We need a tethered, steerable wheeled crawler that carries a camera through sewers. Our buyers are inspection contractors who run their own vans and pay for every repair, so a wheel or the camera head has to come off at the van with hand tools. Their runs go from 300 to 450 mm pipe, sometimes within one run, and the picture must stay on the pipe's centreline throughout. The operator must be able to look squarely at any joint, swing the view at least 120 degrees off straight ahead, and keep sweeping round the wall without stopping to unwind. He also has to see where he's backing, and find the machine from the street with a 512 Hz locator. Leave capacity for a 0.3 kg clip-on laser at the camera.

It works on the reels they already own: 200 m of 7 mm tether, 55 g/m, with two 1.5 mm² supply cores at 56 V, a CAN pair and one analogue video pair. The end is a keyed six-pin plug with a 17.3 mm nose and an M20 x 1.5 nut. Budget 100 W at the crawler. I want 20 m/min, IP68 to 10 m of water, and 10 kg at most, because one person lifts it out of the van. It goes down level on a hook through a 600 mm manhole. If it sticks, they winch it out by the tether with up to 4.4 kN.

We'll build 200 a year, and parts and assembly should stay under €4,500 each. We're a small machining shop with two fitters. There's tooling money for one simple mould, not for a set of housing tools.

The designer's answer:

**What the pipe and the tether demand**

The wheels stand on a curved wall, so the pipe's centre isn't at a fixed height above them. With 135 mm tyres and 213 mm over the wheels, the centre lies about 47 mm above the axles in a 300 mm pipe and 137 mm in a 450. The camera therefore needs some 90 mm of height adjustment.

The tether weighs 0.055 x 200 x 9.81 = 108 N. At a friction of 0.35 it drags with 38 N on a straight, level run. Grip is the tighter limit. Without ballast the crawler would weigh 8.9 kg and press on a 450 mm pipe with about 97 N, which at a friction of 0.5 gives 49 N of pull. A 0.7 kg plate under the belly makes that 49 x 9.6 / 8.9 = 53 N.

**Two sides, two motors**

Skid steering needs only a left and a right drive, and no steering joints in the grit. Four wheel motors would double the motors and encoders, and a wheel that lifts at a joint would take its share of the torque with it. I use one motor a side and gear its two wheels together. A chain would do this too, but it stretches behind a sealed cover and needs a tensioner. Five equal spur gears, 30 teeth of module 1.5, span 4 x 45 = 180 mm, which is the wheelbase.

20 m/min on these tyres is 47 rpm. A stock brushed 22 mm gearmotor gives 110 rpm and 1.8 N m. Through a 2:1 bevel pair that makes 55 rpm and 1.8 x 2 x 0.92 = 3.3 N m a side, or 98 N at the tread for both sides. The wheels slip before the motors stall, so larger or brushless motors would cost more and pull no harder. Two 22 mm motors just fit side by side in a 46 mm bay.

**Getting the lens to the middle**

Bolt-on risers are cheap, but they can't follow a run that changes size. A scissor lift has many small joints to fill with grit. A parallelogram of two aluminium arms and two stainless links keeps the head level with few pivots. Arms 160 mm long, raised 52 degrees, lift it 126 mm. The 450 mm pipe needs 117 mm, and 140 mm arms would give only 110. Smaller tyres fail as well: at 100 mm diameter the raised lens would sit about 8 mm low.

Head, lamps, laser and half the arms come to about 1.5 kg, so the lift needs 1.5 x 9.81 x 0.16 = 2.4 N m. A small gearmotor, a single-start worm and a 32-tooth bronze wheel give 0.5 x 32 x 0.38 = 6 N m. The worm's lead angle is 4.8 degrees, so friction holds the head without a brake. The current limit stops the drive at 7.2 N m if the head meets the crown. A tolerance ring under the wheel slips at 9 N m, so a snagged head folds at about 9 / 0.16 = 56 N square to the arms.

Folded, the head carrier rests on a narrow sill. Behind the sill the trough is open downward, so grit falls out instead of packing under the carrier.

**Turning without winding up**

A fixed fisheye has no moving parts, but one analogue pair would have to carry the whole wall in a single picture. A zoom camera that turns about two crossing axes puts all its lines on the joint in question. Camera and bezel lie inside a 22 mm radius sphere, so they swing 135 degrees each way in the fork without needing more room. The fork rolls on a hollow shaft with a 12-way slip ring, so it can turn for ever.

Both axes use the same 12 mm gearmotor. Roll has 0.12 x 3 x 0.9 = 0.32 N m, swing 0.12 x 2 x 0.85 = 0.20 N m. A 0.3 kg laser centred 40 mm from the axis takes 0.12 N m. The rest of the swing torque has to turn two lip seals and any imbalance.

**A dry hull from solid bar**

At 200 a year, without money for housing tools, the housings are milled from 6061-T6 and anodised. Brass would add grip. But the chassis holds about 350 cm³ of metal, 0.95 kg in aluminium and 3 kg in brass, and that alone would take the crawler from 8.9 to 11 kg. The ballast is a stainless plate instead, 100 x 66 x 14 mm. It hangs under the belly, below the eye, on six of the belly cover's screws, and its ends slope to ride over joints. It can't be much heavier, as 1.2 kg would make 10.1 kg in all.

Hull and head hold dry gas at 1 bar, each with its own valve and pressure sensor. The covers of hull and carrier seal on 1.5 mm cord in grooves 1.15 mm deep, a squeeze of 23 percent. The 3.5 mm belly cover sees 0.75 x 0.1 x 49.6² / 3.5² = 15 MPa at 1 bar. Each axle has one lip seal for the gas and one for the grit, running on hardened, ground 420 stainless, so a worn seal doesn't also cost an axle.

The wheel drives' gears, the worm and the idler pins are case-hardened 16MnCr5. The one mould goes to the tyres, cured on their rims. Gear guards are sintered nylon and the ring light's covers printed resin, neither of which needs tooling.

**Hauled out by the tail**

The plug's nut screws into a stainless socket that hinges from level to upright. It trails in the pipe and folds up for the manhole. The pull passes through two hollow bronze pins into the tail block's lugs, then through four M5 screws.

- Each screw carries 1,100 N on 14.2 mm², or 77 MPa.
- Each pin carries 2,200 N. At its seal groove, 10.5 mm outside and 6.5 mm inside, that is 41 MPa in shear and, with a lever of 5.25 mm to the groove's far edge, about 120 MPa in bending.
- The lugs see about 16 MPa beside the bore.

**Power and leads**

The supply loop has 4.7 ohm. At 100 W it carries 2.2 A and leaves about 46 V. Converters on the drive board make 24 V for the hull motors and 12 V for the rest, and the board's heat goes through gap pads into the belly cover. The drive board in the belly, the control board under the lid and the head board in the carrier share one CAN bus, which keeps the head cable to eight cores.

The 4.5 mm head cable unplugs at the tail, is clipped to the lift tower and crosses to the carrier in one free bow. I estimate a bend of about six cable diameters there, still to be tested.

**Building and mending**

Axles go in first, each with its inner bearing already fitted on the bench. The motor unit, side gears and side covers follow, then tail, lid with the complete lift drive, belly with the drive board, and ballast plate. The camera unit is built separately and hung on the arms. Hull and head are then filled and tested under water before the wheels go on.

One side cover fits both sides, and one lamp bar serves above and below the head. One M6 screw frees a wheel with its hub. Four M3 screws free the head, which unplugs from the roll shaft.

**Against the brief**

- Pipes 300 to 450 mm, centred: met, with 27 to 117 mm of the 126 mm lift.
- Speed: met, 22 m/min at rated motor speed even where the tyres run on their shoulders.
- Steering: fitted, by driving the sides apart; turning against the tether's drag is to be tested.
- View: met, 135 degrees each way and endless roll.
- View astern and 512 Hz beacon: fitted; locating depth to be tested.
- 0.3 kg laser: the lift has the torque, using 2.4 of 6 N m. Roll has 0.32 - 0.12 = 0.20 N m left for its lip seal, whose drag under gas must be measured. Swing is to be tested, both for torque and for the laser's room beside the fork. The laser must bring its own clip, whose two legs snap into notches in the bezel's sides, 7 mm wide and 1.4 mm deep, clear of window and ring light. Without them a leg would have only the 0.3 mm between bezel and fork.
- 200 m reach: the motors suffice. Grip leaves only 15 N in a 450 mm pipe, and bends or silt will shorten the reach; to be tested. If it falls short, the tyres need a grippier compound, as the mass leaves little for ballast. Without the ballast it would leave 11 N.
- Tether and plug: met, with a 17.4 mm bore for the nose, an M20 x 1.5 thread and six pins.
- 100 W: not yet shown. At rated loads the motors take 79 W, cameras and beacon 4 W. Lamps, boards and losses bring the estimate to 100 W, with nothing to spare, so the draw must be measured. With every drive at its limit the crawler takes more for a moment. The drive board measures its supply and then throttles the wheels to keep the sum at 100 W, which costs some speed.
- IP68, 10 m: to be tested.
- Mass: open. By estimate it is 9.6 kg with the ballast, which leaves only 0.4 kg. The first crawler must be weighed, and the ballast plate milled thinner if the sum passes 10 kg. The plate's six screws also hold the belly cover, which the hull's gas pushes off with about 0.1 x 49.6 x 154.6 = 760 N, so that gas must be let out by the hull's valve before they are loosened.
- Manhole: met. With the plug upright it is 398 x 213 mm, 451 mm corner to corner. The eye sits over the estimated balance point, to be checked.
- 4.4 kN pull: to be proof-loaded. The stresses above are under half the yield of A2-70 screws (450 MPa), hard-drawn phosphor bronze (about 300 MPa) and 6061-T6 (about 240 MPa). The pins' drawing must still call for that temper, and the sums don't cover the threads of nut, socket and hull.
- Repair at the van: met, wheels and head come off with hex keys. A head swap lets out the head's gas, so the van needs a bottle to refill it. That gas pushes the head off its 38 mm spigot with 0.1 x 0.785 x 38² = 113 N, so the gas must first be let out by the purge screw above the head. A warning, laser-engraved on the fork beside the head's four screws, says so. With a bare hose a slip could burst the head, so a filling hose must go with each crawler; it isn't in the model yet. Its reducer is to be set to 1 bar, and its relief valve must open at 1.2 bar and pass the reducer's full flow.
- €4,500 and 200 a year: not costed or timed. Parts must be priced and a first assembly timed before release, as two fitters together have only some two working days per crawler. Aluminium, stock brushed motors, shared pieces and the absence of housing tools help to keep the cost down.

Nothing guards the camera in front, because a guard would stand in the picture. The crawler must be set down, not dropped, and the buyer has yet to be asked whether an unguarded head will do. The wheels have no clutch, so a dead crawler is dragged against its gearing. In a 300 mm pipe its tyres slide at about 63 N, or 2.0 N m a side, under the drive's 3.3. A wheel caught on a joint loads the gears harder, and their strength must be worked out for that.

design.py (build123d, millimetres) builds the pieces and their assembly, and ends with product, the parts list, where each made piece names the folder of its shop programs. Its other words: bodies: what moves as one, the first standing still; joins: how the copies of a body hold; joints: a tree, each at 0 in the pose drawn; stops: copies that meet at the end of a range; loops: pins that close a linkage; couples: gears, screws, belts and cables; rolls: how it runs on the floor; cables: drawn only; order: each copy with the way it comes from, and how far; show: about six seconds of the product at work; along: threaded on before the wire is fixed; yearly: how many are made in a year; spec: the ratings, loads, sizes and flows of such a product; drives: what moves each axis; tools: tool points with their payload. Part 1 of 4:

FILE: design.py
"""Tethered four-wheel pipe inspection crawler with a lift and a pan-and-rotate camera head.

Hull pieces have their origin in the middle of the front axle: x along the axles, y to the rear, z up.
Head pieces have theirs where the roll and swing axes cross. Round pieces stand on their own z axis.
"""

import math

from build123d import *


# ---- Standard sizes
PITCH = {1.6: 0.35, 2: 0.4, 2.5: 0.45, 3: 0.5, 4: 0.7, 5: 0.8, 6: 1}
CLEAR = {1.6: 1.8, 2: 2.2, 2.5: 2.7, 3: 3.4, 4: 4.5, 5: 5.5, 6: 6.6}
CAP_HEAD = {1.6: (3, 1.5), 2: (3.8, 1.5), 2.5: (4.5, 2), 3: (5.5, 2.5), 4: (7, 3), 5: (8.5, 4), 6: (10, 5)}  # ISO 4762: head, key
COUNTERBORE = {1.6: 3.3, 2: 4.2, 3: 6, 5: 9}
SUNK_HEAD = 6.72  # ISO 10642 M3
LEAD = 0.5  # lead-in of seats and shaft ends
CORD, GROOVE_W, GROOVE_DEPTH, GROOVE_OFF = 1.5, 2, 1.15, 1.8  # cover seals: cord, groove, its middle from the opening
GASKET, GASKET_GAP, THIN_GROOVE_W = 1, 0.75, 1.6  # nitrile sheet or 1 mm cord, free and squeezed; the cord's groove
TIGHT, SNUG = 0.02, 0.009  # interference of bearings and pins, and of miniature bearings
BOND = 0.04  # play of a liner or socket that is bonded in
FINE = 0.75  # pitch of the rings that hold the glasses
LINER_OVER = 0.08  # PTFE liners stand so much over their bores
KEYS = {12: (4, 2.5, 7.8), 15: (5, 3, 9.8)}  # DIN 6885, by shaft: width, depth in the shaft, reach of the hub's keyway
B6800, B6901, B6802, B6902, B687 = (10, 19, 5), (12, 24, 6), (15, 24, 5), (15, 28, 7), (7, 14, 3.5)  # bore, outside, width
THRUST = (7, 13, 4.5)  # thrust ball bearing F7-13M
AXLE_SHIM, WORM_SHIM, END_FLOAT = (20, 28, 0.3), (7, 13, 0.2), 0.05  # DIN 988; each is picked from rings of 0.1 to 0.7, for a float of 0.02 to 0.1
AXLE_SEAL, GRIT_SEAL, LIFT_SEAL, ROLL_SEAL, SWING_SEAL = (14, 22, 7), (14, 22, 4), (12, 18, 4), (18, 30, 7), (12, 16, 3)
PCB = 1.6

# ---- Wheels
TYRE_D, TYRE_W, RIM_D, RIM_W = 135, 39, 92, 36
AXLE_Z, WHEELBASE, WHEEL_X = TYRE_D / 2, 180, 87
TREAD_GROOVES, TREAD_GROOVE, TREAD_DEPTH, TREAD_RIB = 36, 3.5, 3.5, 5
CROWN = {1: 9.5, -1: 12}  # half the tread's width, outboard and inboard
RIM_WALL, WEB = 5, (1, 7)  # the web's faces, from the wheel's middle
RIM_WINDOWS, RIM_WINDOW_D, RIM_WINDOW_R = 6, 16, 28.5
HUB_D, HUB_X, HUB_CUP, HUB_BOLT_R = 32, 51.5, (28, 9.5), 11.5
AXLE_D, AXLE_SEAT, AXLE_END, AXLE_COLLAR, AXLE_TAPER = 12, B6902[0], 89.5, (31, 32.5), (61, 63.5)
GEAR_KEY, WHEEL_KEY = (AXLE_SEAT, 36.8, 8), (AXLE_D, 71, 14)  # shaft, middle and length

# ---- Chassis
HALF_W, HALF_H, NOSE_Y, TAIL_Y = 33, 29.5, -36, 218
CHIN = (-25.5, -12)  # the underside rises to this height at the nose, from this y
BAY_W, BAY_Y, BAY_R = 46, (53, 204), 6.2
TROUGH_W, TROUGH_END, TROUGH_R, TROUGH_Z = 47, 47, 5.2, -6.5
SILL_Y, SILL_Z, CHUTE_Y = -32, -4, -28  # the sill's back and top, and where the floor opens
KEEL_W, KEEL_ROOF = 12, 5  # the rib between the two chutes, and its chamfers
MAGNET, MAGNET_Z, MAGNET_SUNK = (10, 3), 7, 0.5
INNER_BEARING_X = AXLE_COLLAR[0] - B6901[2]
REAR_WINDOW = (30, 22, 7)  # width, height, middle
DECK_Y, LID_T, BELLY_T = (46, 215), 4, 3.5
LID_RELIEF, LID_RELIEF_R = 2, 8.2  # in the lid's front edge: depth and corners
DECK_SCREWS = [(s * 28.6, y) for y in (51, 90, 127, 172) for s in (1, -1)] + [(14, 210), (-14, 210)]
BALLAST_T, BALLAST_SLOPE, BALLAST_GRIP, BALLAST_SCREWS = 14, 5, 6, DECK_SCREWS[:6]  # at these six places the belly cover is held through the ballast plate

# ---- Side gears and their covers
GEAR_M, GEAR_Z, GEAR_X = 1.5, 30, (33.5, 39.5)
AXLE_GEAR_HUB, IDLER_HUB = (23, 18), (19, 15.4)  # diameters of hub and thrust face
GEAR_STEP = GEAR_M * GEAR_Z
GEAR_YS = [k * GEAR_STEP for k in range(5)]
IDLER_PIN, IDLER_PIN_X, IDLER_X, IDLER_BUSH = (8, 20), 27, 33.2, (8, 12, 8)
IDLER_JOURNAL = IDLER_PIN[0] - 0.03  # the bush closes to 8 H7, and runs with 0.03 to 0.045 of play
CASE_R, CASE_FLOOR, CASE_SEAL_R, CASE_WAIST = 24.6, 40, 26.7, 32.7
COVER_X, COVER_R, COVER_EDGE = 50.5, 16, 3
COVER_RELIEF = [(39.5, -HALF_H), (42.5, -26.5), (42.5, -21.5), (COVER_X, -13.5)]  # clears the pipe's wall
OUTER_BEARING_X, SEAL_LEDGE = 41, (55.5, 56.5)  # the ledge stands between an axle's two seals
SHIM_X, SEAL_BOSS = OUTER_BEARING_X + B6902[2] + END_FLOAT, (27, SEAL_LEDGE[1] + GRIT_SEAL[2])
COVER_SEAT_X = 39.5
COVER_SCREWS = [(y + GEAR_STEP / 2, s * 23.5) for y in GEAR_YS[:4] for s in (1, -1)] + [(y, s * 21.5) for y in (-21, WHEELBASE + 21) for s in (1, -1)]

# ---- Wheel motors
MOTOR_D, MOTOR_BOSS, MOTOR_BOLT_R, MOTOR_SHAFT_L, MOTOR_PILOT = 22, 14, 9.5, 16, 2.2
WHEEL_MOTOR, LIFT_MOTOR = (6, 36, 46, 8), (4, 27, 30, 6)  # shaft; lengths of gearbox, motor and encoder
MOTOR_X, DRIVE_PLATE_Y, DRIVE_PLATE_T, MOTOR_SCREW_SEAT = 11.5, 149, 5, 2.8
PINION_PLATE_Y, PINION_PLATE_T, PLATE_H, DRIVE_PLATE_SCREW_Z, PLATE_TIE_Z = DRIVE_PLATE_Y + DRIVE_PLATE_T, 6, 14.5, 11.2, 7.2
BEVEL_M, BEVEL_Z, BEVEL_FACE = 1.5, (12, 24), 6
BEVEL_TIP, BEVEL_ROOT, BEVEL_FILLET, BEVEL_BACKLASH = 0.8 * BEVEL_M, -BEVEL_M, 0.72, 0.1  # 20 degree stub teeth, at the heel
BEVEL_CONE = BEVEL_M * math.hypot(*BEVEL_Z) / 2
BEVEL_TOE, BEVEL_HUB, PINION_HUB = 1 - BEVEL_FACE / BEVEL_CONE, 16, 12.5
BEVEL_SEAT = (10, 8, 22.7)  # diameter, from and to
PINION_SHOULDER_Y = PINION_PLATE_Y + PINION_PLATE_T
GUARD_WALL, GUARD_SADDLE, GUARD_LOBE = 1, 11.5, (16.3, 19.3)  # inside: the saddle's height; a lobe's start and radius
GUARD_SCREW_X, GUARD_THREAD = 14.5, 4.6

# ---- Lift
LIFT_Y, LIFT_Z, ARM_L, LIFT_RANGE, LIFT_STOP = 140, 43, 160, 52, 54
KNOB_Y = LIFT_Y - ARM_L
LINK_OFF = (8, 16)  # from an arm's pivot to a link's
ARM_X, ARM_T, ARM_R, ARM_H, ARM_EDGE = 27.5, 8.8, 9, 13, 1.5
HEEL_L, HEEL_R = 16, 3.5
LINK_X, LINK_T, LINK_R, LINK_H = 24.1, 4, 6, 8
LINK_PIN, LINK_SUNK, LINK_THREAD = 5, 5, 9.1
PIVOT_L, PIVOT_PLAY = 10.2, 0.1  # the shoulder screws' length, and their play in the wet bushes
LIFT_SHAFT_D, LIFT_SQUARE, LIFT_BUSH = 12, 8, (12, 14, 8)
WORM_M, WORM_D, WHEEL_Z, WHEEL_W = 1, 12, 32, 8
WORM_Z = LIFT_Z - (WORM_D + WORM_M * WHEEL_Z) / 2
WORM_LEAD_ANGLE = math.degrees(math.atan(WORM_M / WORM_D))
WHEEL_HUB, TOLERANCE_RING, WHEEL_OUTSIDE = 21, (18, 19.5), 35
LIFT_PLATE_T, WORM_SHOULDERS, WORM_THREAD, WORM_SCREW_Z, WORM_END = 8.5, (12, 31.5), (17, 29), 14.4, 42  # from the motor's face
WORM_START, WORM_JOURNAL, WORM_WAY = MOTOR_PILOT, B687[0] + 0.005, B687[0] + 1  # the journals are k5
WORM_TAIL = (B687[0] - 0.02, WORM_END - B687[2] - LEAD)  # the far bearing goes on last and is bonded: its seat's diameter and start
WORM_SEAT = (B687[1] + 0.01, B687[2] + 0.2)  # the radial bearings slide in their seats, clear of the floor, and take no thrust
THRUST_SEATS, THRUST_SEAT_D = (WORM_SHOULDERS[0] - THRUST[2], WORM_SHOULDERS[1] + WORM_SHIM[2] + THRUST[2] + END_FLOAT), THRUST[1] + 0.2
LIFT_PLATE_Y, LIFT_PLATE_SCREW_X, HANGER_FLANGE, HANGER_DOWEL = 117, 15.5, 7, (3, 8)
WORM_CASE_Y, WORM_ROOM, WORM_SLOT = (127.8, LIFT_PLATE_Y + WORM_END), (14.8, 151.5), (WHEEL_W + 2, 152.6, 4.5)  # the bore and its end; the slot's width, end and depth
WHEEL_POCKET, RIM_POCKET = (21, 36, 54), (10, 36, 61)  # width, length, top
WHEEL_PIN_X, WHEEL_PIN = 7.2, (3, 20, 0.6, 0.36)  # ISO 8752: diameter, length, wall, slot
SPINE_Y, SPINE_Z, TOWER_Y, TOWER_Z, TOWER_CHAMFER = (58, 201), 37.5, (LIFT_PLATE_Y, 165), 65, 7
EYE_Y, EYE_D, EYE_R, EYE_T = 96, 13, 11, 8
CLIP_W, CLIP_T, CLIP_LEGS, CLIP_WASHER = 10, 1.2, 2.6, 0.8  # the head cable's P-clip: band, both legs together, washer
CLIP_D, CLIP_X, CLIP_SKEW = 4, -9.5, 15  # its size, its screw's place on the tower's chamfer, and how far it points away from the eye
CABLE_CREST = (-25, 131, 80)  # of the head cable's bow, with the lift folded

# ---- Carrier
CARRIER_W, CARRIER_Z, CARRIER_Y, CUP_END = 46, (SILL_Z, 52.5), (-35, -1), 41
CARRIER_R, CARRIER_FOOT, CARRIER_COVE = 4, 42, (6.2, 27.5)  # it is narrower in the trough, under a cove of that radius and height
BROW_Y, BROW_Z, PURGE, PURGE_SCREW = -36.5, 40.5, (6, 45), (4, 6, 7, 2.8)  # the screw: thread, length, head, its height
PURGE_VENT = 2.5
KNOB_X = 26.4  # the carrier's bosses, 0.1 clear of the bushes' flanges
CUP_W, CUP_Z, CUP_FLOOR = 34, (3, 46.5), 36.5
CUP_SCREWS = [(s * x, z) for x, z in ((17.3, -0.3), (19.3, 48.8)) for s in (1, -1)]
HEAD_Z = 20
ROLL_BEARING_Y, ROLL_RECESS_Y = (-27, -14), -9
HEAD_M, PINION_Z, ROLL_Z, SWING_Z, HEAD_GEAR_W = 0.5, 20, 60, 40, 2.4
ROLL_MOTOR_LEAN = 18
ROLL_MOTOR = (HEAD_M * (PINION_Z + ROLL_Z) / 2 * math.sin(math.radians(ROLL_MOTOR_LEAN)), HEAD_Z + HEAD_M * (PINION_Z + ROLL_Z) / 2 * math.cos(math.radians(ROLL_MOTOR_LEAN)))
ROLL_PLATE_T, STANDOFF_L = 3, 30
STANDOFFS = [(13.3, 6.7), (-13.3, 6.7), (-13.3, 33.3)]
RETAINER, RETAINER_SCREW_R = (21.4, 33, 1.5), 14.2  # inside, outside, thickness
SLIP_RING_SCREW_X, ROLL_FLAT, ROLL_BORE, ROLL_VENT = 9, 6.5, 6, (1.5, 23.5)
LAMP_WAY = (-4, -9, 64)  # x and y of the upright hole, z of the level one
LAMP_CHANNEL = (-5, 42.5)
MOUNT_Y, MOUNT_FIN, MOUNT_Z, MOUNT_SCREWS = (-29, -2), 7, 73, [(10, -17.5), (-10, -17.5)]
CARRIER_GLAND, CARRIER_VALVE = (-9, 41), (9, 41)

# ---- Lamps
LAMP_ARC, LAMP_STEP, LAMP_DEPTH = 77, 15, 15.5
LAMP_HALF = 10
UPPER_LAMP_Z, LOWER_LAMP_Z = 66.5, -17
LAMP_RING, LAMP_GLASS, LAMP_OPTIC = (15.6, 18, 3), (17, 1.5), (14.6, 5)
RING_SLOT = (1, 0.5)
LAMP_POCKET, LAMP_RECESS, LAMP_BOARD_Z, LAMP_SCREW_OFF, LED_WAY = 4.2, 8.6, 4, 6.9, 7.5

# ---- Head
SWING_Y, SWING_RANGE = -100, 135
BALL_R, BALL_HALF, BALL_FACE, BALL_BORE, BALL_FLOOR = 22, 15.5, 10.2, 22, 13
CAMERA_R, CAMERA_FLAT, CAMERA_CORNER, LEAD_CHANNEL = 10.9, 8.7, 2.6, (3, 8.5)  # the camera's room; the ring light's leads pass beside it: diameter and place
BEZEL_TOP, BEZEL_SCREW_ANGLES, BEZEL_SCREW_R, BEZEL_SEAT = 19.2, (30, 150, 210, 330), 14.3, 13.6
LASER_NOTCH, LASER_DIMPLE = (7, 1.4, 11.2), (3, 1, 14.2)  # for the legs of the laser's clip: width, depth, lower end; and for their pips: diameter, depth, middle
LIGHT_R, LIGHT_Z, LIGHT_SPAN, LIGHT_CORNER = 11.4, 11.2, 42, 1.6  # the ring light's two pockets: inner radius, floor, half their angle, corners
LIGHT_BEADS, BEAD = ((39, 7), (46, 8)), (0.9, 0.4, 10)  # each row's angle off the line of sight, and its count; a bead's radius and height, and the angle to the next
LIGHT_PCB, LIGHT_WAY, BEZEL_RELIEF = 0.8, (1.5, 12.7), (19, 13.6)  # diameters and heights of the leads' ways
WINDOW, WINDOW_RING, WINDOW_Z = (20, 1.5), (16.5, 21, 2.5), 15.2
FORK_D, FORK_ROOT, FORK_COLLAR, FORK_END, FORK_X, FORK_H, FORK_NOSE_R = 45, 23, 45, 60, (15.8, 20.7), 14.5, 6
SWING_IDLER_Y = HEAD_M * SWING_Z
SWING_MOTOR_Y = SWING_IDLER_Y + HEAD_M * (SWING_Z + PINION_Z) / 2
FORK_BAY = (35.6, 18.2, 29)  # width, height, floor
SWING_GEAR_X, TRUNNION_D, TRUNNION_X, TRUNNION_SPIGOT, TRUNNION_HEAD = 21.6, SWING_SEAL[0], 8.8, 10, 15
TRUNNION_SEAT, TRUNNION_GROOVE, TRUNNION_LOCK = TRUNNION_SPIGOT - TIGHT, (10.6, 11.9), (13.5, 1.3)  # the set screw's place, and how deep it enters
LOCK_RELIEF_R, LOCK_RELIEF_DEPTH = 3, 0.4  # a flute in the seat lets the trunnion's O-ring pass the set screw's hole
LOCK_RELIEF_Y = LOCK_RELIEF_R - LOCK_RELIEF_DEPTH - TRUNNION_SEAT / 2
SWING_BUSH, SWING_BUSH_FIT, SWING_FLOAT = (17.2, 0.6), (0.06, 0.04), 0.1  # its flange; its play before pressing, and its interference; end play of a side
CHEEK_T, CHEEK_DEPTH, CHEEK_EDGE, CHEEK_TAIL, CHEEK_KNEE, CHEEK_SEAL_OFF = 5, 3.65, 3, 9.7, 27, 1.4
CHEEK_SCREWS, CHEEK_SCREW_SEAT = [(y, s * z) for y, z in ((-10.5, 10.5), (10, 11.5), (31.5, 10.2)) for s in (1, -1)], 3.2
CHEEK_ROOMS = (11.1, 6.6)  # radii round the swing gears and round the pinion
FORK_WAY, FORK_WALL = 11, FORK_X[1] - FORK_BAY[0] / 2
STOP_R, STOP_PIN = 10.5, (2.5, 6)
FLANGE_T, SWING_IDLER_PIN = 3, (3, 8)
COUPLING_SEAT, COUPLING_MOUTH, COUPLING_CUP = (38, 14), (39.5, 8.2), (24, 4.5)  # diameters, and depths from the fork's back
COUPLING_SEAL, FORK_SCREW_Z, FORK_SCREW_SUNK, FORK_THREAD = 11.3, 4.3, 0.3, 4.5
HEAD_CONNECTOR = (14, 6, 7)  # diameter, lengths of socket and plug
N20 = (12, 10, 9, 15, 4.5)  # width, thickness, lengths of gearbox, motor and encoder
N20_SHAFT, N20_SCREW = (3, 6.2), 4.5

# ---- Tail
TAIL_T, TAIL_TOP, TAIL_NECK = 26, 55, 36
TAIL_SCREWS = [(x, z) for x in (27, -27) for z in (23.5, -23.5)]
TAIL_POCKET = (45, 27, 8.5, 14)  # width, height, middle, depth
TAIL_PORT_Z, VALVE_Y, REAR_CAMERA, REAR_SUNK = 43, 227, (14, 12, 11.5), 1  # camera: body, length, screws
HEAD_PORT = (10, 5.5, 2.5)  # the head cable's socket: its fine thread, that thread's length, its flange
SOCKET_D, SOCKET_W, SOCKET_R, SOCKET_Y = 28, 26.4, 12.5, (15, 44)
HINGE_Y = TAIL_Y + TAIL_T + SOCKET_D / 2
LUG_X, LUG_R, SHELF = (13.5, 27), 13, (21, -18.5)
HINGE_PIN_D, HINGE_PIN_X, HINGE_WAY, HINGE_WAY_X, HINGE_SCREW_R, HINGE_FLANGE = 12, 7.5, 5, 19.7, 9.5, (24, 2.5)
HINGE_WIDE, HINGE_STEP = 14, 16.2  # the lug's bore widens before the cores' way, so that no ring is squeezed over its edge
HINGE_PLAY = 0.1  # the pins' tin and the lugs' anodising take half of it
HINGE_SEALS = [(HINGE_PIN_D, 10.3), (HINGE_PIN_D, 14.9), (HINGE_WIDE, 24.6)]  # bore and place
PLUG_THREAD, PLUG_MOUTH, INSERT = (20, 1.5, 30.5), (22, 38), (14, 10, 21)
PLUG_BORE, PLUG_SEAL, PLUG_SHANK, NUT_END, NUT_TRAVEL = (17.4, 27), (15, 23.5), (13, 30), 62, 10

# ---- Boards
DRIVE_BOARD, DRIVE_BOARD_Y, DRIVE_BOARD_HOLES, BOARD_BOSS = (43, 140), 132, [(x, y) for x in (17.5, -17.5) for y in (65, 10.5, -54)], 4
CONTROL_BOARD, CONTROL_BOARD_Y, CONTROL_BOARD_HOLES = (43, 38), 181, [(17.5, 15), (-17.5, -15), (17.5, -15), (-17.5, 15)]
HEAD_BOARD, HEAD_BOARD_Z, CONTROL_STANDOFF = (33, 33), 20, 5
HOT_CHIPS = {"left": (8.8, -55), "right": (-8.8, -55), "24 V": (10, 42.5), "12 V": (-4, 7), "brake": (-5.5, 20.5)}  # each over a gap pad
GAP_PAD = (10, 10, BOARD_BOSS)
DRIVE_PLUGS = {"supply": (7, 64.5), "link": (-6.5, 66), "left": (MOTOR_X, -66), "right": (-MOTOR_X, -66), "lift": (0, -61), "lamp": (17.5, -42)}
CONTROL_PLUGS = {"tether": (-10.5, -13.5), "head": (0, -15), "rear camera": (10, -15), "link": (-1, -8), "beacon": (8, 15)}
HEAD_PLUGS = {"hull": (-8.5, 6.5), "slip ring": (0, 0), "motor": (9, 6.5), "lamp": (-5, 12.5)}
LAMP_PADS = (LAMP_WAY[0], LAMP_WAY[2] - UPPER_LAMP_Z)
BEACON, BEACON_AT, BEACON_SCREWS, BEACON_WAY = (12, 52, 9), (15, 87), (22, -22), (5.5, 12)

UP, DOWN, LEFT, RIGHT, AHEAD, ASTERN = (0, 0, 1), (0, 0, -1), (1, 0, 0), (-1, 0, 0), (0, -1, 0), (0, 1, 0)
SIDES = (1, -1)  # the crawler's left, then its right
ON = (Align.CENTER, Align.CENTER, Align.MIN)
UNDER = (Align.CENTER, Align.CENTER, Align.MAX)


def spot(x, y, z, way=UP, first=None):
    """A place whose z axis points along way, and whose x axis points along first."""
    return Plane((x, y, z), x_dir=first or (LEFT if way[2] else UP), z_dir=way).location


def across(y):
    """The plane across the crawler at y. Its sketches read (x, z) and extrude forward."""
    return Plane.XZ.offset(-y)


def polar(r, angle):
    return r * math.cos(math.radians(angle)), r * math.sin(math.radians(angle))


def turned(*outline, mode=Mode.ADD):
    """Revolves a closed outline of (diameter, z) about the z axis of each active location."""
    add(Solid.revolve(Face(Wire.make_polygon([(d / 2, 0, z) for d, z in outline])), 360, Axis.Z), mode=mode)


def hole(*steps):
    """Cuts a stepped hole of (diameter, depth) at each active location."""
    closed = [(0, steps[0][1]), *steps] + ([(0, steps[-1][1])] if steps[-1][0] else [])
    turned(*[(d, -depth) for d, depth in closed], mode=Mode.SUBTRACT)


def plain(d, depth):
    hole((d, 0), (d, depth))


def drilled(d, depth):
    hole((d, 0), (d, depth), (0, depth + 0.3 * d))


def tapped(d, depth):
    """A blind thread, with two pitches of tap drill beneath it."""
    core, end = d - PITCH[d], depth + 2 * PITCH[d]
    hole((d, 0), (d, depth), (core, depth), (core, end), (0, end + 0.3 * core))


def counterbored(d, seat, depth):
    hole((COUNTERBORE[d], 0), (COUNTERBORE[d], seat), (CLEAR[d], seat), (CLEAR[d], depth))


def countersunk(depth):
    hole((SUNK_HEAD, 0), (CLEAR[3], (SUNK_HEAD - CLEAR[3]) / 2), (CLEAR[3], depth))


def mouth(d, depth=0, lead=LEAD):
    """The lead-in of a seat, as steps of a hole."""
    return (d + 2 * lead, depth), (d, depth + lead)


def reamed(d, depth):
    """A blind pin hole; its flat-bottomed pilot goes 1 deeper."""
    pilot = round(d - 0.2, 1)
    hole(*mouth(d, lead=0.3), (d, depth), (pilot, depth), (pilot, depth + 1))


def rounded(width, height, radius, at=(0, 0)):
    with BuildSketch(mode=Mode.PRIVATE) as outline:
        with Locations(at):
            RectangleRounded(width, height, radius)
    return outline.sketch


def seal_line(width, height, radius, at=(0, 0)):
    """The middle line of the seal round an opening, as a function of an offset from it."""
    return lambda off: rounded(width + 2 * (GROOVE_OFF + off), height + 2 * (GROOVE_OFF + off), radius + GROOVE_OFF + off, at)


def groove(line, plane, width=GROOVE_W, depth=GROOVE_DEPTH):
    """Cuts an O-ring groove along line into the face that lies in plane."""
    with BuildSketch(plane, mode=Mode.PRIVATE) as band:
        add(line(width / 2))
        add(line(-width / 2), mode=Mode.SUBTRACT)
    extrude(band.sketch, amount=depth, dir=-plane.z_dir, mode=Mode.SUBTRACT)


def gear_case(radius):
    """Five circles round the side gears, with a waist at each cover screw."""
    with BuildSketch(mode=Mode.PRIVATE) as case:
        with GridLocations(GEAR_STEP, 0, len(GEAR_YS), 1):
            Circle(radius)
        fillet([v for v in case.vertices() if abs(v.Y) > 1], CASE_WAIST - radius)
    return case.sketch


def case_seal(off):
    return gear_case(CASE_SEAL_R + off)


BAY = (BAY_W, BAY_Y[1] - BAY_Y[0], BAY_R, (0, sum(BAY_Y) / 2))
CUP = (CUP_W, CUP_Z[1] - CUP_Z[0], BAY_R, (0, sum(CUP_Z) / 2))
TAIL_ROOM = (*TAIL_POCKET[:2], 4.2, (0, TAIL_POCKET[2]))
FORK_ROOM = (*FORK_BAY[:2], 3.1)


def flank(m, teeth, radius, backlash):
    """Half the angle that an involute tooth spans at that radius, in degrees."""
    base = m * teeth / 2 * math.cos(math.radians(20))
    involute = lambda r: math.sqrt(max((r / base) ** 2 - 1, 0)) - math.acos(min(base / r, 1))
    return math.degrees((math.pi * m / 2 - backlash) / (m * teeth) + involute(m * teeth / 2) - involute(radius))


def toothed(m, teeth, backlash):
    """The outline of a spur gear, with a tooth on +x."""
    pitch = m * teeth / 2
    root, tip = pitch - 1.25 * m, pitch + m
    radii = (max(root, pitch * math.cos(math.radians(20))), pitch, tip)
    edges = []
    for k in range(teeth):
        rise, fall, following = ([polar(r, 360 * n / teeth + side * flank(m, teeth, r, backlash)) for r in (root, *radii)] for n, side in ((k, -1), (k, 1), (k + 1, -1)))
        edges += [Edge.make_three_point_arc(*rise[1:]), Edge.make_line(rise[-1], fall[-1]), Edge.make_three_point_arc(*fall[:0:-1]), Edge.make_line(fall[0], following[0])]
        if radii[0] > root:
            edges += [Edge.make_line(*rise[:2]), Edge.make_line(*fall[:2])]
    return Face(Wire(edges))


def d_bore(d, flat):
    """A round hole with a flat on +x."""
    with BuildSketch(mode=Mode.PRIVATE) as bore:
        Circle(d / 2)
        with Locations((flat, 0)):
            Rectangle(d, d, align=(Align.MIN, Align.CENTER), mode=Mode.SUBTRACT)
    return bore.sketch


def keyway(shaft):
    """On +x; its corners are round, so that the quench starts no crack."""
    width, _, reach = KEYS[shaft]
    return rounded(reach, width, 0.5, (reach / 2, 0))


# ---------------------------------------------------------------- wheels and axles
def make_tyre():
    r, side, bead = TYRE_D / 2, TYRE_W / 2, RIM_D / 2
    with BuildPart() as tyre:
        with BuildSketch(Plane.XZ):
            with BuildLine():
                ThreePointArc((r - 1, -CROWN[-1]), (r, 0), (r - 1, CROWN[1]))
                for s in SIDES:
                    ThreePointArc((r - 1, s * CROWN[s]), (r - 2.8, s * (CROWN[s] + 3.3)), (r - 6, s * (CROWN[s] + 5.4)))  # shoulder
                    ThreePointArc((r - 6, s * (CROWN[s] + 5.4)), (r - 13, s * (side + CROWN[s] / 3 - 4.5)), (bead + 2, s * side))  # sidewall
                    Line((bead + 2, s * side), (bead, s * RIM_W / 2))
                Line((bead, -RIM_W / 2), (bead, RIM_W / 2))
            make_face()
        revolve(axis=Axis.Z)
        for s, start in ((1, 0), (-1, 180 / TREAD_GROOVES)):  # the two rows of lugs are staggered
            floor = (r - 10, side + 1), (r - 10, CROWN[s] + 4), (r - TREAD_DEPTH - 1, CROWN[s]), (r - TREAD_DEPTH, TREAD_RIB / 2)
            with BuildSketch(Plane.XZ.offset(-TREAD_GROOVE / 2), mode=Mode.PRIVATE) as gap:
                Polygon(*[(x, s * z) for x, z in ((r + 1, TREAD_RIB / 2), (r + 1, side + 1), *floor)[::s]], align=None)
            cutter = extrude(gap.sketch, amount=TREAD_GROOVE, dir=AHEAD, mode=Mode.PRIVATE)
            with PolarLocations(0, TREAD_GROOVES, start):
                add(cutter, mode=Mode.SUBTRACT)
    return tyre.part


def make_rim():
    half, inside, pilot = RIM_W / 2, RIM_D - 2 * RIM_WALL, AXLE_END - WHEEL_X
    with BuildPart() as rim:
        turned((RIM_D, -half), (RIM_D, half), (inside + 4, half), (inside, half - 2), (inside, WEB[1] + 2), (inside - 4, WEB[1]), (CLEAR[6], WEB[1]), (CLEAR[6], pilot), (HUB_D + 0.1, pilot),
               (HUB_D + 0.1, WEB[0] + LEAD), (HUB_D + 0.1 + 2 * LEAD, WEB[0]), (inside - 4, WEB[0]), (inside, WEB[0] - 2), (inside, 2 - half), (inside + 4, -half))
        with Locations((0, 0, WEB[1])):
            with PolarLocations(HUB_BOLT_R, 4, 45):
                plain(CLEAR[4], WEB[1])
            with PolarLocations(RIM_WINDOW_R, RIM_WINDOWS):
                plain(RIM_WINDOW_D, WEB[1])
    return rim.part


def make_hub():
    cup, bore, wide = HUB_X + HUB_CUP[1], AXLE_D + 0.03, AXLE_SEAL[0] + 1
    with BuildPart() as hub:
        turned((HUB_CUP[0], HUB_X), (HUB_D - 2 * LEAD, HUB_X), (HUB_D, HUB_X + LEAD), (HUB_D, AXLE_END - LEAD), (HUB_D - 2 * LEAD, AXLE_END), (bore, AXLE_END),
               (bore, AXLE_TAPER[1] + 1), (wide, cup + 1), (wide, cup), (HUB_CUP[0], cup))
        extrude(keyway(AXLE_D), amount=AXLE_END, mode=Mode.SUBTRACT)
        with Locations((0, 0, AXLE_END)), PolarLocations(HUB_BOLT_R, 4, 45):
            tapped(4, 9)
    return hub.part


def make_axle(rear=False):
    """Its seal track is hardened. It steps down outward, so that the bearing passes over the seal's track, and the seal's lip over the wheel's keyway."""
    (seat, start, step), track, shoulder = BEVEL_SEAT, AXLE_SEAL[0], OUTER_BEARING_X + B6902[2]
    inner = [(0, start), (seat - 0.02 - 2 * LEAD, start), (seat - 0.02, start + LEAD), (seat - 0.02, step), (AXLE_D - 2 * LEAD, step), (AXLE_D, step + LEAD)] if rear else [
        (0, INNER_BEARING_X), (AXLE_D - 2 * LEAD, INNER_BEARING_X), (AXLE_D, INNER_BEARING_X + LEAD)]
    collar = (AXLE_D, AXLE_COLLAR[0]), (AXLE_SEAT, AXLE_COLLAR[0]), (AXLE_GEAR_HUB[1], AXLE_COLLAR[1] - LEAD), (AXLE_GEAR_HUB[1], AXLE_COLLAR[1]), (AXLE_SEAT, AXLE_COLLAR[1])
    with BuildPart() as axle:
        turned(*inner, *collar, (AXLE_SEAT, shoulder - LEAD), (track, shoulder), (track, AXLE_TAPER[0]), (AXLE_D, AXLE_TAPER[1]), (AXLE_D, AXLE_END - 2), (AXLE_D - 1.4, AXLE_END), (0, AXLE_END))
        for d, middle, length in (GEAR_KEY, WHEEL_KEY):
            width, depth, _ = KEYS[d]
            with BuildSketch(Plane.YZ.offset(d / 2 - depth)):
                with Locations((0, middle)):
                    SlotOverall(length, width, rotation=90)
            extrude(amount=width, mode=Mode.SUBTRACT)
        with Locations((0, 0, AXLE_END)):
            tapped(6, 11.5)
        if rear:
            with Locations(spot(seat / 2, 0, MOTOR_X, LEFT)):
                plain(3 - TIGHT, seat)  # for the bevel wheel's pin
    return axle.part


def make_front_axle():
    return make_axle()


def make_rear_axle():
    return make_axle(rear=True)


def make_side_gear(x0, x1, bore, hub, thrust):
    with BuildPart() as gear:
        with BuildSketch(Plane.XY.offset(GEAR_X[0])):
            add(toothed(GEAR_M, GEAR_Z, 0.06))
        extrude(amount=GEAR_X[1] - GEAR_X[0])
        turned((0, x0), (hub, x0), (hub, x1 - LEAD), (thrust, x1 - LEAD), (thrust, x1), (0, x1))
        with Locations((0, 0, x1)):
            hole(*mouth(bore, lead=0.3), (bore, x1 - x0 - 0.3), (bore + 0.6, x1 - x0))
    return gear.part


def make_axle_gear():
    with BuildPart() as gear:
        add(make_side_gear(AXLE_COLLAR[1], OUTER_BEARING_X, AXLE_SEAT + 0.02, *AXLE_GEAR_HUB))
        extrude(keyway(AXLE_SEAT), amount=OUTER_BEARING_X, mode=Mode.SUBTRACT)
    return gear.part


def make_idler_gear():
    return make_side_gear(IDLER_X, IDLER_X + IDLER_BUSH[2], IDLER_BUSH[1], *IDLER_HUB)


def make_idler_pin():
    """Hardened; its foot is pressed into the chassis, and its journal ends in the cover"""
    foot, end = IDLER_PIN[0] + TIGHT, IDLER_PIN_X + IDLER_PIN[1]
    with BuildPart() as pin:
        turned((0, IDLER_PIN_X), (foot - 2 * LEAD, IDLER_PIN_X), (foot, IDLER_PIN_X + LEAD), (foot, HALF_W), (IDLER_JOURNAL, HALF_W), (IDLER_JOURNAL, end - LEAD), (IDLER_JOURNAL - 2 * LEAD, end), (0, end))
    return pin.part


def pitch_cone(teeth):
    return math.asin(BEVEL_M * teeth / 2 / BEVEL_CONE)


def heel(teeth, up, turn=0):
    """A point of a bevel gear's back cone, so far over the pitch circle. The apex lies on the origin, the gear on +z."""
    cone = pitch_cone(teeth)
    return Vector(*polar(BEVEL_CONE * math.sin(cone) + up * math.cos(cone), turn), BEVEL_CONE * math.cos(cone) - up * math.sin(cone))


def heel_plane(teeth):
    """Square to the pitch line at the heel, with x pointing out of the cone."""
    return Plane(heel(teeth, 0), x_dir=heel(teeth, 1) - heel(teeth, 0), z_dir=heel(teeth, 0))


def bevel_gap(teeth):
    """The gap between two teeth in the heel's plane: involutes of the back cone, and a round root."""
    plane, virtual = heel_plane(teeth), teeth / math.cos(pitch_cone(teeth))
    pitch = BEVEL_M * virtual / 2
    foot = max(BEVEL_ROOT, pitch * (math.cos(math.radians(20)) - 1))

    def seen(up, s):
        point = heel(teeth, up, s * (180 - virtual * flank(BEVEL_M, virtual, pitch + up, BEVEL_BACKLASH)) / teeth)
        return tuple(plane.to_local_coords(point * (BEVEL_CONE / point.dot(plane.z_dir))))[:2]

    with BuildSketch(mode=Mode.PRIVATE) as gap:
        with BuildLine():
            for s in SIDES:
                ThreePointArc(*[seen(up, s) for up in (foot, BEVEL_TIP / 4, BEVEL_TIP + 0.4)])
                if foot > BEVEL_ROOT:
                    Line(seen(BEVEL_ROOT, s), seen(foot, s))
            for up in (BEVEL_ROOT, BEVEL_TIP + 0.4):
                Line(*[seen(up, s) for s in SIDES])
        make_face()
        fillet(gap.vertices().group_by(Axis.X)[0], BEVEL_FILLET)
    return gap.sketch


def bevel_blank(teeth, inside, *hub):
    """The outline that is turned, as (diameter, z): from inside on its flat front over the face cone and the back cone, and on round the hub."""
    tip, root = heel(teeth, BEVEL_TIP), heel(teeth, BEVEL_ROOT - 0.3)
    return [(inside, tip.Z * BEVEL_TOE), *[(2 * p.X, p.Z) for p in (tip * BEVEL_TOE, tip, root)], *hub]


def run_out(teeth):
    """Where a gap's root leaves the flat front, as a share of the cone's length."""
    return BEVEL_TOE * heel(teeth, BEVEL_TIP).Z / heel(teeth, BEVEL_ROOT).Z


def bevel_gear(teeth, blank):
    """A straight bevel gear, with a gap on +x."""
    rim = (heel_plane(teeth) * bevel_gap(teeth)).face().outer_wire()
    cutter = Solid.make_loft([rim.transform_geometry(Matrix([[f, 0, 0, 0], [0, f, 0, 0], [0, 0, f, 0]])) for f in (run_out(teeth) - 0.02, 1.05)], ruled=True)
    with BuildPart() as gear:
        turned(*blank)
        with PolarLocations(0, teeth):
            add(cutter, mode=Mode.SUBTRACT)
    return gear.part


BEVEL_ENDS, PINION_SHOULDER = [x - MOTOR_X for x in BEVEL_SEAT[1:]], WHEELBASE - PINION_SHOULDER_Y
PINION_END = PINION_SHOULDER + B6800[2]
PINION_BORE = (WHEEL_MOTOR[0] + 0.02, WHEEL_MOTOR[0] / 2 - 0.49)  # diameter and flat
WHEEL_RECESS = (24, 7.4)  # between hub and teeth, where the cutter runs out: diameter and floor
WHEEL_BLANK = bevel_blank(BEVEL_Z[1], WHEEL_RECESS[0], (33.5, BEVEL_ENDS[1]), (BEVEL_SEAT[0] + 0.6, BEVEL_ENDS[1]), (BEVEL_SEAT[0], BEVEL_ENDS[1] - 0.3), (BEVEL_SEAT[0], BEVEL_ENDS[0]),
                          (BEVEL_HUB - 0.6, BEVEL_ENDS[0]), (BEVEL_HUB, BEVEL_ENDS[0] + 0.3), (BEVEL_HUB, WHEEL_RECESS[1]), WHEEL_RECESS)
PINION_BLANK = bevel_blank(BEVEL_Z[0], 0, (PINION_HUB, PINION_SHOULDER - LEAD), (PINION_HUB, PINION_SHOULDER), (B6800[0], PINION_SHOULDER), (B6800[0], PINION_END - 0.3), (B6800[0] - 0.6, PINION_END), (0, PINION_END))


def make_bevel_wheel():
    """Case-hardened, and pinned to the rear axle through its hub"""
    with BuildPart() as wheel:
        add(bevel_gear(BEVEL_Z[1], WHEEL_BLANK))
        fillet(wheel.edges().filter_by_position(Axis.Z, WHEEL_RECESS[1] - 0.01, WHEEL_RECESS[1] + 0.01).sort_by(SortBy.LENGTH)[-1], 0.5)
        with Locations(spot(BEVEL_HUB / 2, 0, 0, LEFT)):
            plain(3, BEVEL_HUB)
    return wheel.part


def make_bevel_pinion():
    """Case-hardened; its hub runs in a bearing, and its D-shaped bore takes the motor's flat"""
    with BuildPart() as pinion:
        add(bevel_gear(BEVEL_Z[0], PINION_BLANK))
        extrude(d_bore(*PINION_BORE), amount=PINION_END, mode=Mode.SUBTRACT)
    return pinion.part


# ---------------------------------------------------------------- hull
def on_lamp_arc(angle, off=0):
    """A point of a lamp bar, so many degrees from its middle lamp and off its middle line."""
    x, y = polar(LAMP_ARC + off, 90 - angle)
    return x, y - LAMP_ARC


LAMPS = [on_lamp_arc(k * LAMP_STEP) for k in (-1, 0, 1)]
LAMP_SCREWS = [on_lamp_arc(s * LAMP_STEP / 2, t * LAMP_SCREW_OFF) for s in SIDES for t in SIDES]
LAMP_BOARD_SCREWS = [on_lamp_arc(s * LAMP_STEP / 2) for s in SIDES]
LOWER_LAMP = spot(0, NOSE_Y, LOWER_LAMP_Z, AHEAD, RIGHT)
UPPER_LAMP = spot(0, MOUNT_Y[0], UPPER_LAMP_Z, AHEAD, LEFT)
KEEL_SIDES = [s * KEEL_W / 2 - LAMP_PADS[0] for s in SIDES]  # the lower lamp's lead runs between them
KEEL_ROOF_Y = (SILL_Y + 6.5, TROUGH_END - 6.5)


def make_chassis():
    with BuildPart() as chassis:
        with BuildSketch(Plane.YZ):
            Polygon((NOSE_Y, HALF_H - 4), (NOSE_Y, CHIN[0]), (CHIN[1], -HALF_H), (TAIL_Y, -HALF_H), (TAIL_Y, HALF_H), (NOSE_Y + 4, HALF_H), align=None)
        extrude(amount=HALF_W, both=True)
        extrude(rounded(*BAY), amount=HALF_H, both=True, mode=Mode.SUBTRACT)  # motors and boards
        for start, floor in ((NOSE_Y - 2 * TROUGH_R, SILL_Z), (SILL_Y, TROUGH_Z)):  # the carrier parks in this trough, and touches only the sill at its front
            with BuildSketch(Plane.XY.offset(floor)):
                add(rounded(TROUGH_W, TROUGH_END - start, TROUGH_R, (0, (start + TROUGH_END) / 2)))
            extrude(amount=2 * HALF_H, mode=Mode.SUBTRACT)
        for s, keel in zip(SIDES, KEEL_SIDES):  # grit falls out through a chute on each side of a roofed rib
            with BuildSketch():
                add(rounded(TROUGH_W / 2 - s * keel, TROUGH_END - CHUTE_Y, TROUGH_R, ((keel + s * TROUGH_W / 2) / 2, (CHUTE_Y + TROUGH_END) / 2)))
            extrude(amount=-HALF_H, mode=Mode.SUBTRACT)
            with BuildSketch(across(KEEL_ROOF_Y[1])):
                with Locations((keel, TROUGH_Z)):
                    Polygon((KEEL_ROOF, 0), (-KEEL_ROOF, 0), (0, -KEEL_ROOF), align=None)
            extrude(amount=KEEL_ROOF_Y[1] - KEEL_ROOF_Y[0], mode=Mode.SUBTRACT)
            with Locations(*[(keel, y, TROUGH_Z) for y in KEEL_ROOF_Y]):
                hole((2 * KEEL_ROOF, 0), (0, KEEL_ROOF))
        with Locations(spot(0, TROUGH_END, MAGNET_Z, AHEAD)):  # for the magnet that marks the lift's home
            plain(MAGNET[0] + 0.1, MAGNET[1] + MAGNET_SUNK)
        with BuildSketch(across(TAIL_Y)):  # leads to the tail
            add(rounded(*REAR_WINDOW[:2], 5, (0, REAR_WINDOW[2])))
        extrude(amount=TAIL_Y - BAY_Y[1], mode=Mode.SUBTRACT)
        for s in SIDES:
            groove(seal_line(*BAY), Plane.XY.offset(HALF_H) if s > 0 else Plane((0, 0, -HALF_H), x_dir=RIGHT, z_dir=DOWN))
            with Locations(*[spot(x, y, s * HALF_H, (0, 0, s)) for x, y in DECK_SCREWS]):
                tapped(3, 7.3)
            side = lambda y, z=0: spot(s * HALF_W, y, z, (s, 0, 0))
            seat = HALF_W - INNER_BEARING_X
            for y, depth in ((0, seat + 0.3), (WHEELBASE, HALF_W - BAY_W / 2)):
                with Locations(side(y)):
                    hole(*mouth(B6901[1] - TIGHT), (B6901[1] - TIGHT, seat), (20, seat), (20, depth))
            with Locations(*[side(y) for y in GEAR_YS[1:4]]):
                reamed(IDLER_PIN[0], HALF_W - IDLER_PIN_X)
            with Locations(*[side(y, z) for y, z in COVER_SCREWS]):
                tapped(3, 6.3)
            with Locations(*[side(PINION_PLATE_Y + PINION_PLATE_T / 2, t * DRIVE_PLATE_SCREW_Z) for t in SIDES]):
                countersunk(HALF_W - BAY_W / 2)
        with Locations(*[spot(x, TAIL_Y, z, ASTERN) for x, z in TAIL_SCREWS]):
            tapped(5, 11.2)
        with Locations(LOWER_LAMP):
            with Locations(LAMP_PADS):
                plain(8, BAY_Y[0] - NOSE_Y)  # way of the lamp's lead
            with Locations(*LAMP_SCREWS):
                tapped(2, 5)
    return chassis.part

def make_side_cover():
    """Stands on its joint face, with x along the crawler and y up; one piece serves both sides."""
    thick, length = COVER_X - HALF_W, WHEELBASE + 2 * HALF_H
    with BuildPart() as cover:
        extrude(rounded(length, 2 * HALF_H, COVER_R), amount=thick)
        chamfer(cover.edges().group_by(Axis.Z)[-1], COVER_EDGE)
        with BuildSketch(Plane.YZ):
            Polygon(*[(z, x - HALF_W) for x, z in COVER_RELIEF], (-HALF_H, thick), align=None)
        extrude(amount=length / 2, both=True, mode=Mode.SUBTRACT)
        with Locations((0, 0, thick)), GridLocations(WHEELBASE, 0, 2, 1):
            top = SEAL_BOSS[1] - COVER_X
            turned((0, 0), (SEAL_BOSS[0] - 0.4, 0), (SEAL_BOSS[0] - 0.4, top), (0, top))
        extrude(gear_case(CASE_R), amount=CASE_FLOOR - HALF_W, mode=Mode.SUBTRACT)
        groove(case_seal, Plane(z_dir=DOWN, x_dir=LEFT, origin=(0, 0, 0)))
        inside = lambda y: spot(y - WHEELBASE / 2, 0, CASE_FLOOR - HALF_W, DOWN)
        bearing, seat = SHIM_X + AXLE_SHIM[2] - CASE_FLOOR, B6902[1] + TIGHT  # the cover slides over the bearings
        with Locations(inside(0), inside(WHEELBASE)):
            seal = SEAL_LEDGE[0] - CASE_FLOOR
            hole(*mouth(seat), (seat, bearing), *mouth(AXLE_SEAL[1], bearing, 0.3), (AXLE_SEAL[1], seal), (17, seal), (17, SEAL_BOSS[1] - CASE_FLOOR))
        with Locations((0, 0, SEAL_BOSS[1] - HALF_W)), GridLocations(WHEELBASE, 0, 2, 1):
            hole(*mouth(GRIT_SEAL[1], lead=0.3), GRIT_SEAL[1:])
        with Locations(*[inside(y) for y in GEAR_YS[1:4]]):
            room, pin = IDLER_X + IDLER_BUSH[2] + 0.2 - CASE_FLOOR, IDLER_PIN_X + IDLER_PIN[1] + 0.5 - CASE_FLOOR
            hole((22, 0), (22, room), *mouth(IDLER_PIN[0], room), (IDLER_PIN[0], pin))
        with Locations(*[(y - WHEELBASE / 2, z, thick) for y, z in COVER_SCREWS]):
            counterbored(3, COVER_X - COVER_SEAT_X, thick)
    return cover.part


DECK = (2 * HALF_W, DECK_Y[1] - DECK_Y[0], 4, (0, sum(DECK_Y) / 2))
LIFT_PLATE_SCREWS, LIFT_PLATE_DOWELS = ([(s * x, LIFT_PLATE_Y + LIFT_PLATE_T / 2) for s in SIDES] for x in (LIFT_PLATE_SCREW_X, 11))
WORM_CASE_SCREWS, WORM_CASE_DOWELS = ([(s * LIFT_PLATE_SCREW_X, y) for y in ys for s in SIDES] for ys in ((132, 155), (148,)))
CLIP_WAY = (0, *polar(1, 45))
CLIP_SEAT = spot(CLIP_X, TOWER_Y[1] - TOWER_CHAMFER / 2, TOWER_Z - TOWER_CHAMFER / 2, CLIP_WAY)


def link_seat():
    """The pivot's shoulder stands in a close bore, which spares its neck the bending"""
    hole(*mouth(LINK_PIN, lead=0.3), (LINK_PIN, LINK_SUNK))
    with Locations((0, 0, -LINK_SUNK)):
        tapped(4, LINK_THREAD)


def make_lid():
    """Closes the bay, and houses the lift's worm wheel in its tower"""
    half, eye = CARRIER_W / 2, (EYE_Y, TOWER_Z - EYE_R)
    with BuildPart() as lid:
        with BuildSketch(Plane.XY.offset(HALF_H)):
            add(rounded(*DECK))
            with Locations((0, DECK_Y[0] + LID_RELIEF - LID_RELIEF_R)):  # the carrier's foot swings past here as it rises
                SlotCenterToCenter(CARRIER_FOOT, 2 * LID_RELIEF_R, mode=Mode.SUBTRACT)
        extrude(amount=LID_T)
        with BuildSketch(Plane.XY.offset(HALF_H + LID_T)):
            add(rounded(CARRIER_W, SPINE_Y[1] - SPINE_Y[0], 6, (0, sum(SPINE_Y) / 2)))
        extrude(amount=SPINE_Z - HALF_H - LID_T)
        with BuildSketch(Plane.YZ):
            Polygon((TOWER_Y[0], SPINE_Z), (TOWER_Y[1], SPINE_Z), (TOWER_Y[1], TOWER_Z - TOWER_CHAMFER), (TOWER_Y[1] - TOWER_CHAMFER, TOWER_Z), (TOWER_Y[0], TOWER_Z), align=None)
        extrude(amount=half, both=True)
        with BuildSketch(Plane.YZ) as rib:  # its eye, over the balance point, takes the hook that lowers the crawler wheels first
            with Locations((TOWER_Y[0], SPINE_Z)):
                Rectangle(TOWER_Y[0] - EYE_Y + EYE_R, TOWER_Z - SPINE_Z, align=(Align.MAX, Align.MIN))
            fillet(rib.vertices().group_by(Axis.Y)[-1].sort_by(Axis.X)[0], EYE_R)
        extrude(amount=EYE_T / 2, both=True)
        fillet([e for e in lid.edges().filter_by(Axis.Z) if abs(abs(e.center().X) - EYE_T / 2) + abs(e.center().Y - TOWER_Y[0]) < 0.01], 8.2)
        with Locations(spot(EYE_T / 2, *eye, LEFT)):
            hole(*mouth(EYE_D, lead=1), (EYE_D, EYE_T - 1), (EYE_D + 2, EYE_T))
        for width, length, top in (WHEEL_POCKET, RIM_POCKET):
            with BuildSketch(Plane.XY.offset(HALF_H)):
                add(rounded(width, length, 4.2, (0, LIFT_Y)))
            extrude(amount=top - HALF_H, mode=Mode.SUBTRACT)
        with BuildSketch(Plane.XY.offset(HALF_H)):  # room for the lift motor's back
            add(rounded(18, LIFT_PLATE_Y - SPINE_Y[0] + 2, 4.2, (0, (LIFT_PLATE_Y + SPINE_Y[0]) / 2)))
        extrude(amount=3, mode=Mode.SUBTRACT)
        for s in SIDES:
            with Locations(spot(s * half, LIFT_Y, LIFT_Z, (s, 0, 0))):
                hole(*mouth(LIFT_SEAL[1], lead=0.3), (LIFT_SEAL[1], LIFT_SEAL[2]), (LIFT_BUSH[1], LIFT_SEAL[2]), (LIFT_BUSH[1], half))
            with Locations(spot(s * half, LIFT_Y + LINK_OFF[0], LIFT_Z + LINK_OFF[1], (s, 0, 0))):
                link_seat()
        with Locations(*[(x, y, HALF_H + LID_T) for x, y in DECK_SCREWS]):
            countersunk(LID_T)
        with Locations(*[spot(x, y, HALF_H, DOWN) for x, y in LIFT_PLATE_SCREWS + WORM_CASE_SCREWS]):
            tapped(3, 6)
        with Locations(*[spot(x, y, HALF_H, DOWN) for x, y in LIFT_PLATE_DOWELS + WORM_CASE_DOWELS]):
            reamed(HANGER_DOWEL[0] - TIGHT, HANGER_DOWEL[1] / 2)
        with Locations(CLIP_SEAT):
            tapped(4, 5.8)
        with Locations(*[spot(x, CONTROL_BOARD_Y + y, HALF_H, DOWN) for x, y in CONTROL_BOARD_HOLES], *[spot(BEACON_AT[0], BEACON_AT[1] + y, SPINE_Z) for y in BEACON_SCREWS]):
            tapped(2.5, 4.8)
        with Locations((BEACON_AT[0], BEACON_AT[1] + BEACON_WAY[1], SPINE_Z)):  # way of the beacon's lead, and its seal
            hole((9, 0), (9, GASKET_GAP), (BEACON_WAY[0], GASKET_GAP), (BEACON_WAY[0], SPINE_Z - HALF_H))
    return lid.part


def make_belly_cover():
    """Skid plate, which carries the drive board"""
    with BuildPart() as belly:
        with BuildSketch(Plane.XY.offset(-HALF_H)):
            add(rounded(*DECK))
        extrude(amount=-BELLY_T)
        chamfer(belly.edges().group_by(Axis.Z)[0], LEAD)
        with Locations(*[(x, DRIVE_BOARD_Y + y, -HALF_H) for x, y in DRIVE_BOARD_HOLES]):
            Cylinder(3, BOARD_BOSS, align=ON)
            with Locations((0, 0, BOARD_BOSS)):
                tapped(2.5, 5.1)
        with Locations(*[spot(x, y, -HALF_H - BELLY_T, DOWN) for x, y in BALLAST_SCREWS]):
            plain(CLEAR[3], BELLY_T)
        with Locations(*[spot(x, y, -HALF_H - BELLY_T, DOWN) for x, y in DECK_SCREWS[len(BALLAST_SCREWS):]]):
            countersunk(BELLY_T)
    return belly.part


def make_ballast_plate():
    """Lies under the belly cover, with its middle below the eye; its ends slope, so that it rides over joints"""
    top, front, back = -HALF_H - BELLY_T, DECK_Y[0], 2 * EYE_Y - DECK_Y[0]
    bottom, slope = top - BALLAST_T, BALLAST_SLOPE
    with BuildPart() as plate:
        with BuildSketch(Plane.YZ.offset(-HALF_W)):
            Polygon((front, top), (front, bottom + slope), (front + slope, bottom), (back - slope, bottom), (back, bottom + slope), (back, top), align=None)
        extrude(amount=2 * HALF_W)
        chamfer(plate.edges().group_by(Axis.Z)[0], LEAD)
        with Locations(*[spot(x, y, bottom, DOWN) for x, y in BALLAST_SCREWS]):
            counterbored(3, BALLAST_T - BALLAST_GRIP, BALLAST_T)
    return plate.part


def motor_pilot(*beyond):
    """Centres a gearmotor; the steps of the hole beyond the pilot are given."""
    hole((MOTOR_BOSS + 0.1, 0), (MOTOR_BOSS + 0.1, MOTOR_PILOT), *beyond)


def bulkhead(y, thick):
    """A plate across the bay."""
    with BuildPart() as plate:
        with BuildSketch(across(y + thick)):
            RectangleRounded(BAY_W - 0.1, 2 * PLATE_H, 1)
            with GridLocations(0, 2 * PLATE_H + 2, 1, 2):
                RectangleRounded(22, 8, 3.2, mode=Mode.SUBTRACT)  # for the worm case, and for leads
        extrude(amount=thick)
    return plate.part


def make_drive_plate():
    """Carries both wheel motors"""
    with BuildPart() as plate:
        add(bulkhead(DRIVE_PLATE_Y, DRIVE_PLATE_T))
        for s in SIDES:
            with Locations(spot(s * MOTOR_X, DRIVE_PLATE_Y, 0, AHEAD)):
                motor_pilot((CLEAR[6], MOTOR_PILOT), (CLEAR[6], DRIVE_PLATE_T))
            with Locations(spot(s * MOTOR_X, PINION_PLATE_Y, 0, ASTERN)), PolarLocations(MOTOR_BOLT_R, 4, 45):
                counterbored(2, DRIVE_PLATE_T - MOTOR_SCREW_SEAT, DRIVE_PLATE_T)
            with Locations(spot(0, PINION_PLATE_Y, s * PLATE_TIE_Z, ASTERN)):
                plain(3, DRIVE_PLATE_T)  # M3 for the pinion plate
            with Locations(*[spot(t * GUARD_SCREW_X, DRIVE_PLATE_Y + DRIVE_PLATE_T / 2, s * PLATE_H, (0, 0, s)) for t in SIDES]):
                tapped(2, GUARD_THREAD)
    return plate.part


def make_pinion_plate():
    """Holds a bearing on each pinion's hub, close behind its teeth, which takes the tooth force off the gearbox"""
    seat = B6800[1] - SNUG
    with BuildPart() as plate:
        add(bulkhead(PINION_PLATE_Y, PINION_PLATE_T))
        for s in SIDES:
            with Locations(spot(s * MOTOR_X, PINION_SHOULDER_Y, 0, ASTERN)):
                hole(*mouth(seat, lead=0.3), (seat, B6800[2]), (16, B6800[2]), (16, PINION_PLATE_T))
            with Locations(spot(0, PINION_SHOULDER_Y, s * PLATE_TIE_Z, ASTERN)):
                counterbored(3, 3, PINION_PLATE_T)
            with Locations(*[spot(s * (BAY_W - 0.1) / 2, PINION_PLATE_Y + PINION_PLATE_T / 2, t * DRIVE_PLATE_SCREW_Z, (s, 0, 0)) for t in SIDES]):
                tapped(3, 6.8)
    return plate.part


def hood(radius, front):
    """Half a round about the rear axle, which runs out straight to that height at the pinion plate."""
    start = PINION_SHOULDER_Y + 0.1 - WHEELBASE
    touch = math.degrees(math.atan2(front, start) - math.acos(radius / math.hypot(start, front)))
    with BuildSketch(mode=Mode.PRIVATE) as outline:
        with BuildLine():
            ThreePointArc((radius, 0), polar(radius, touch / 2), polar(radius, touch))
            Polyline(polar(radius, touch), (start, front), (start, 0), (radius, 0))
        make_face()
    return Pos(WHEELBASE, 0) * outline.sketch


def make_gear_guard():
    """Two of these, from above and below, keep the bevel gears' grease in and the leads out; the leads pass behind, between its lobes"""
    (start, radius), wall, gap = GUARD_LOBE, GUARD_WALL, 0.2
    end = BAY_W / 2 - gap
    with BuildPart() as guard:
        for off, mode in ((wall, Mode.ADD), (0, Mode.SUBTRACT)):
            with BuildSketch(Plane.YZ):
                add(hood(GUARD_SADDLE + off, GUARD_SADDLE + off))
            extrude(amount=end, both=True, mode=mode)
            for s in SIDES:
                with BuildSketch(Plane.YZ.offset(s * (start - off))):
                    add(hood(radius + off, PLATE_H - wall + off))
                extrude(amount=end - start + off, dir=(s, 0, 0), mode=mode)
        extrude(rounded(2 * end, BAY[1] - 2 * gap, BAY_R - gap, BAY[3]), amount=HALF_H, mode=Mode.INTERSECT)  # it follows the bay's walls into the corners
        for s in SIDES:  # tabs
            with Locations((s * GUARD_SCREW_X, DRIVE_PLATE_Y, PLATE_H)):
                Box(4.6, PINION_SHOULDER_Y + 0.1 - DRIVE_PLATE_Y, 1.2, align=(Align.CENTER, Align.MIN, Align.MIN))
                with Locations((0, DRIVE_PLATE_T / 2, 1.2)):
                    plain(CLEAR[2.5], 1.2)
            with Locations((s * (GUARD_SCREW_X - 0.25), PINION_SHOULDER_Y + 0.1, GUARD_SADDLE)):
                Box(4.1, 6, PLATE_H + 1.2 - GUARD_SADDLE, align=(Align.CENTER, Align.MIN, Align.MIN))
        split(bisect_by=Plane.XY.offset(0.15))
    return guard.part


def hanger(front, back, screws, dowels, radius=9.5):
    """A block that hangs under the lid, round the worm's axis; two dowels take its thrust."""
    with BuildPart() as block:
        with BuildSketch(across(back)) as outline:
            with Locations((0, HALF_H - HANGER_FLANGE / 2)):
                RectangleRounded(2 * LIFT_PLATE_SCREW_X + 7, HANGER_FLANGE, 1)
            with Locations((0, HALF_H - 1)):
                Rectangle(2 * radius, HALF_H - 1 - WORM_Z + 9, align=(Align.CENTER, Align.MAX))
            fillet([v for v in outline.vertices() if abs(abs(v.X) - radius) < 0.01], 3.2)
        extrude(amount=back - front)
        with Locations(*[(x, y, HALF_H) for x, y in screws]):
            plain(CLEAR[3], HALF_H - WORM_Z)
        with Locations(*[(x, y, HALF_H) for x, y in dowels]):
            reamed(HANGER_DOWEL[0] + TIGHT, HANGER_DOWEL[1] / 2 + LEAD)
    return block.part
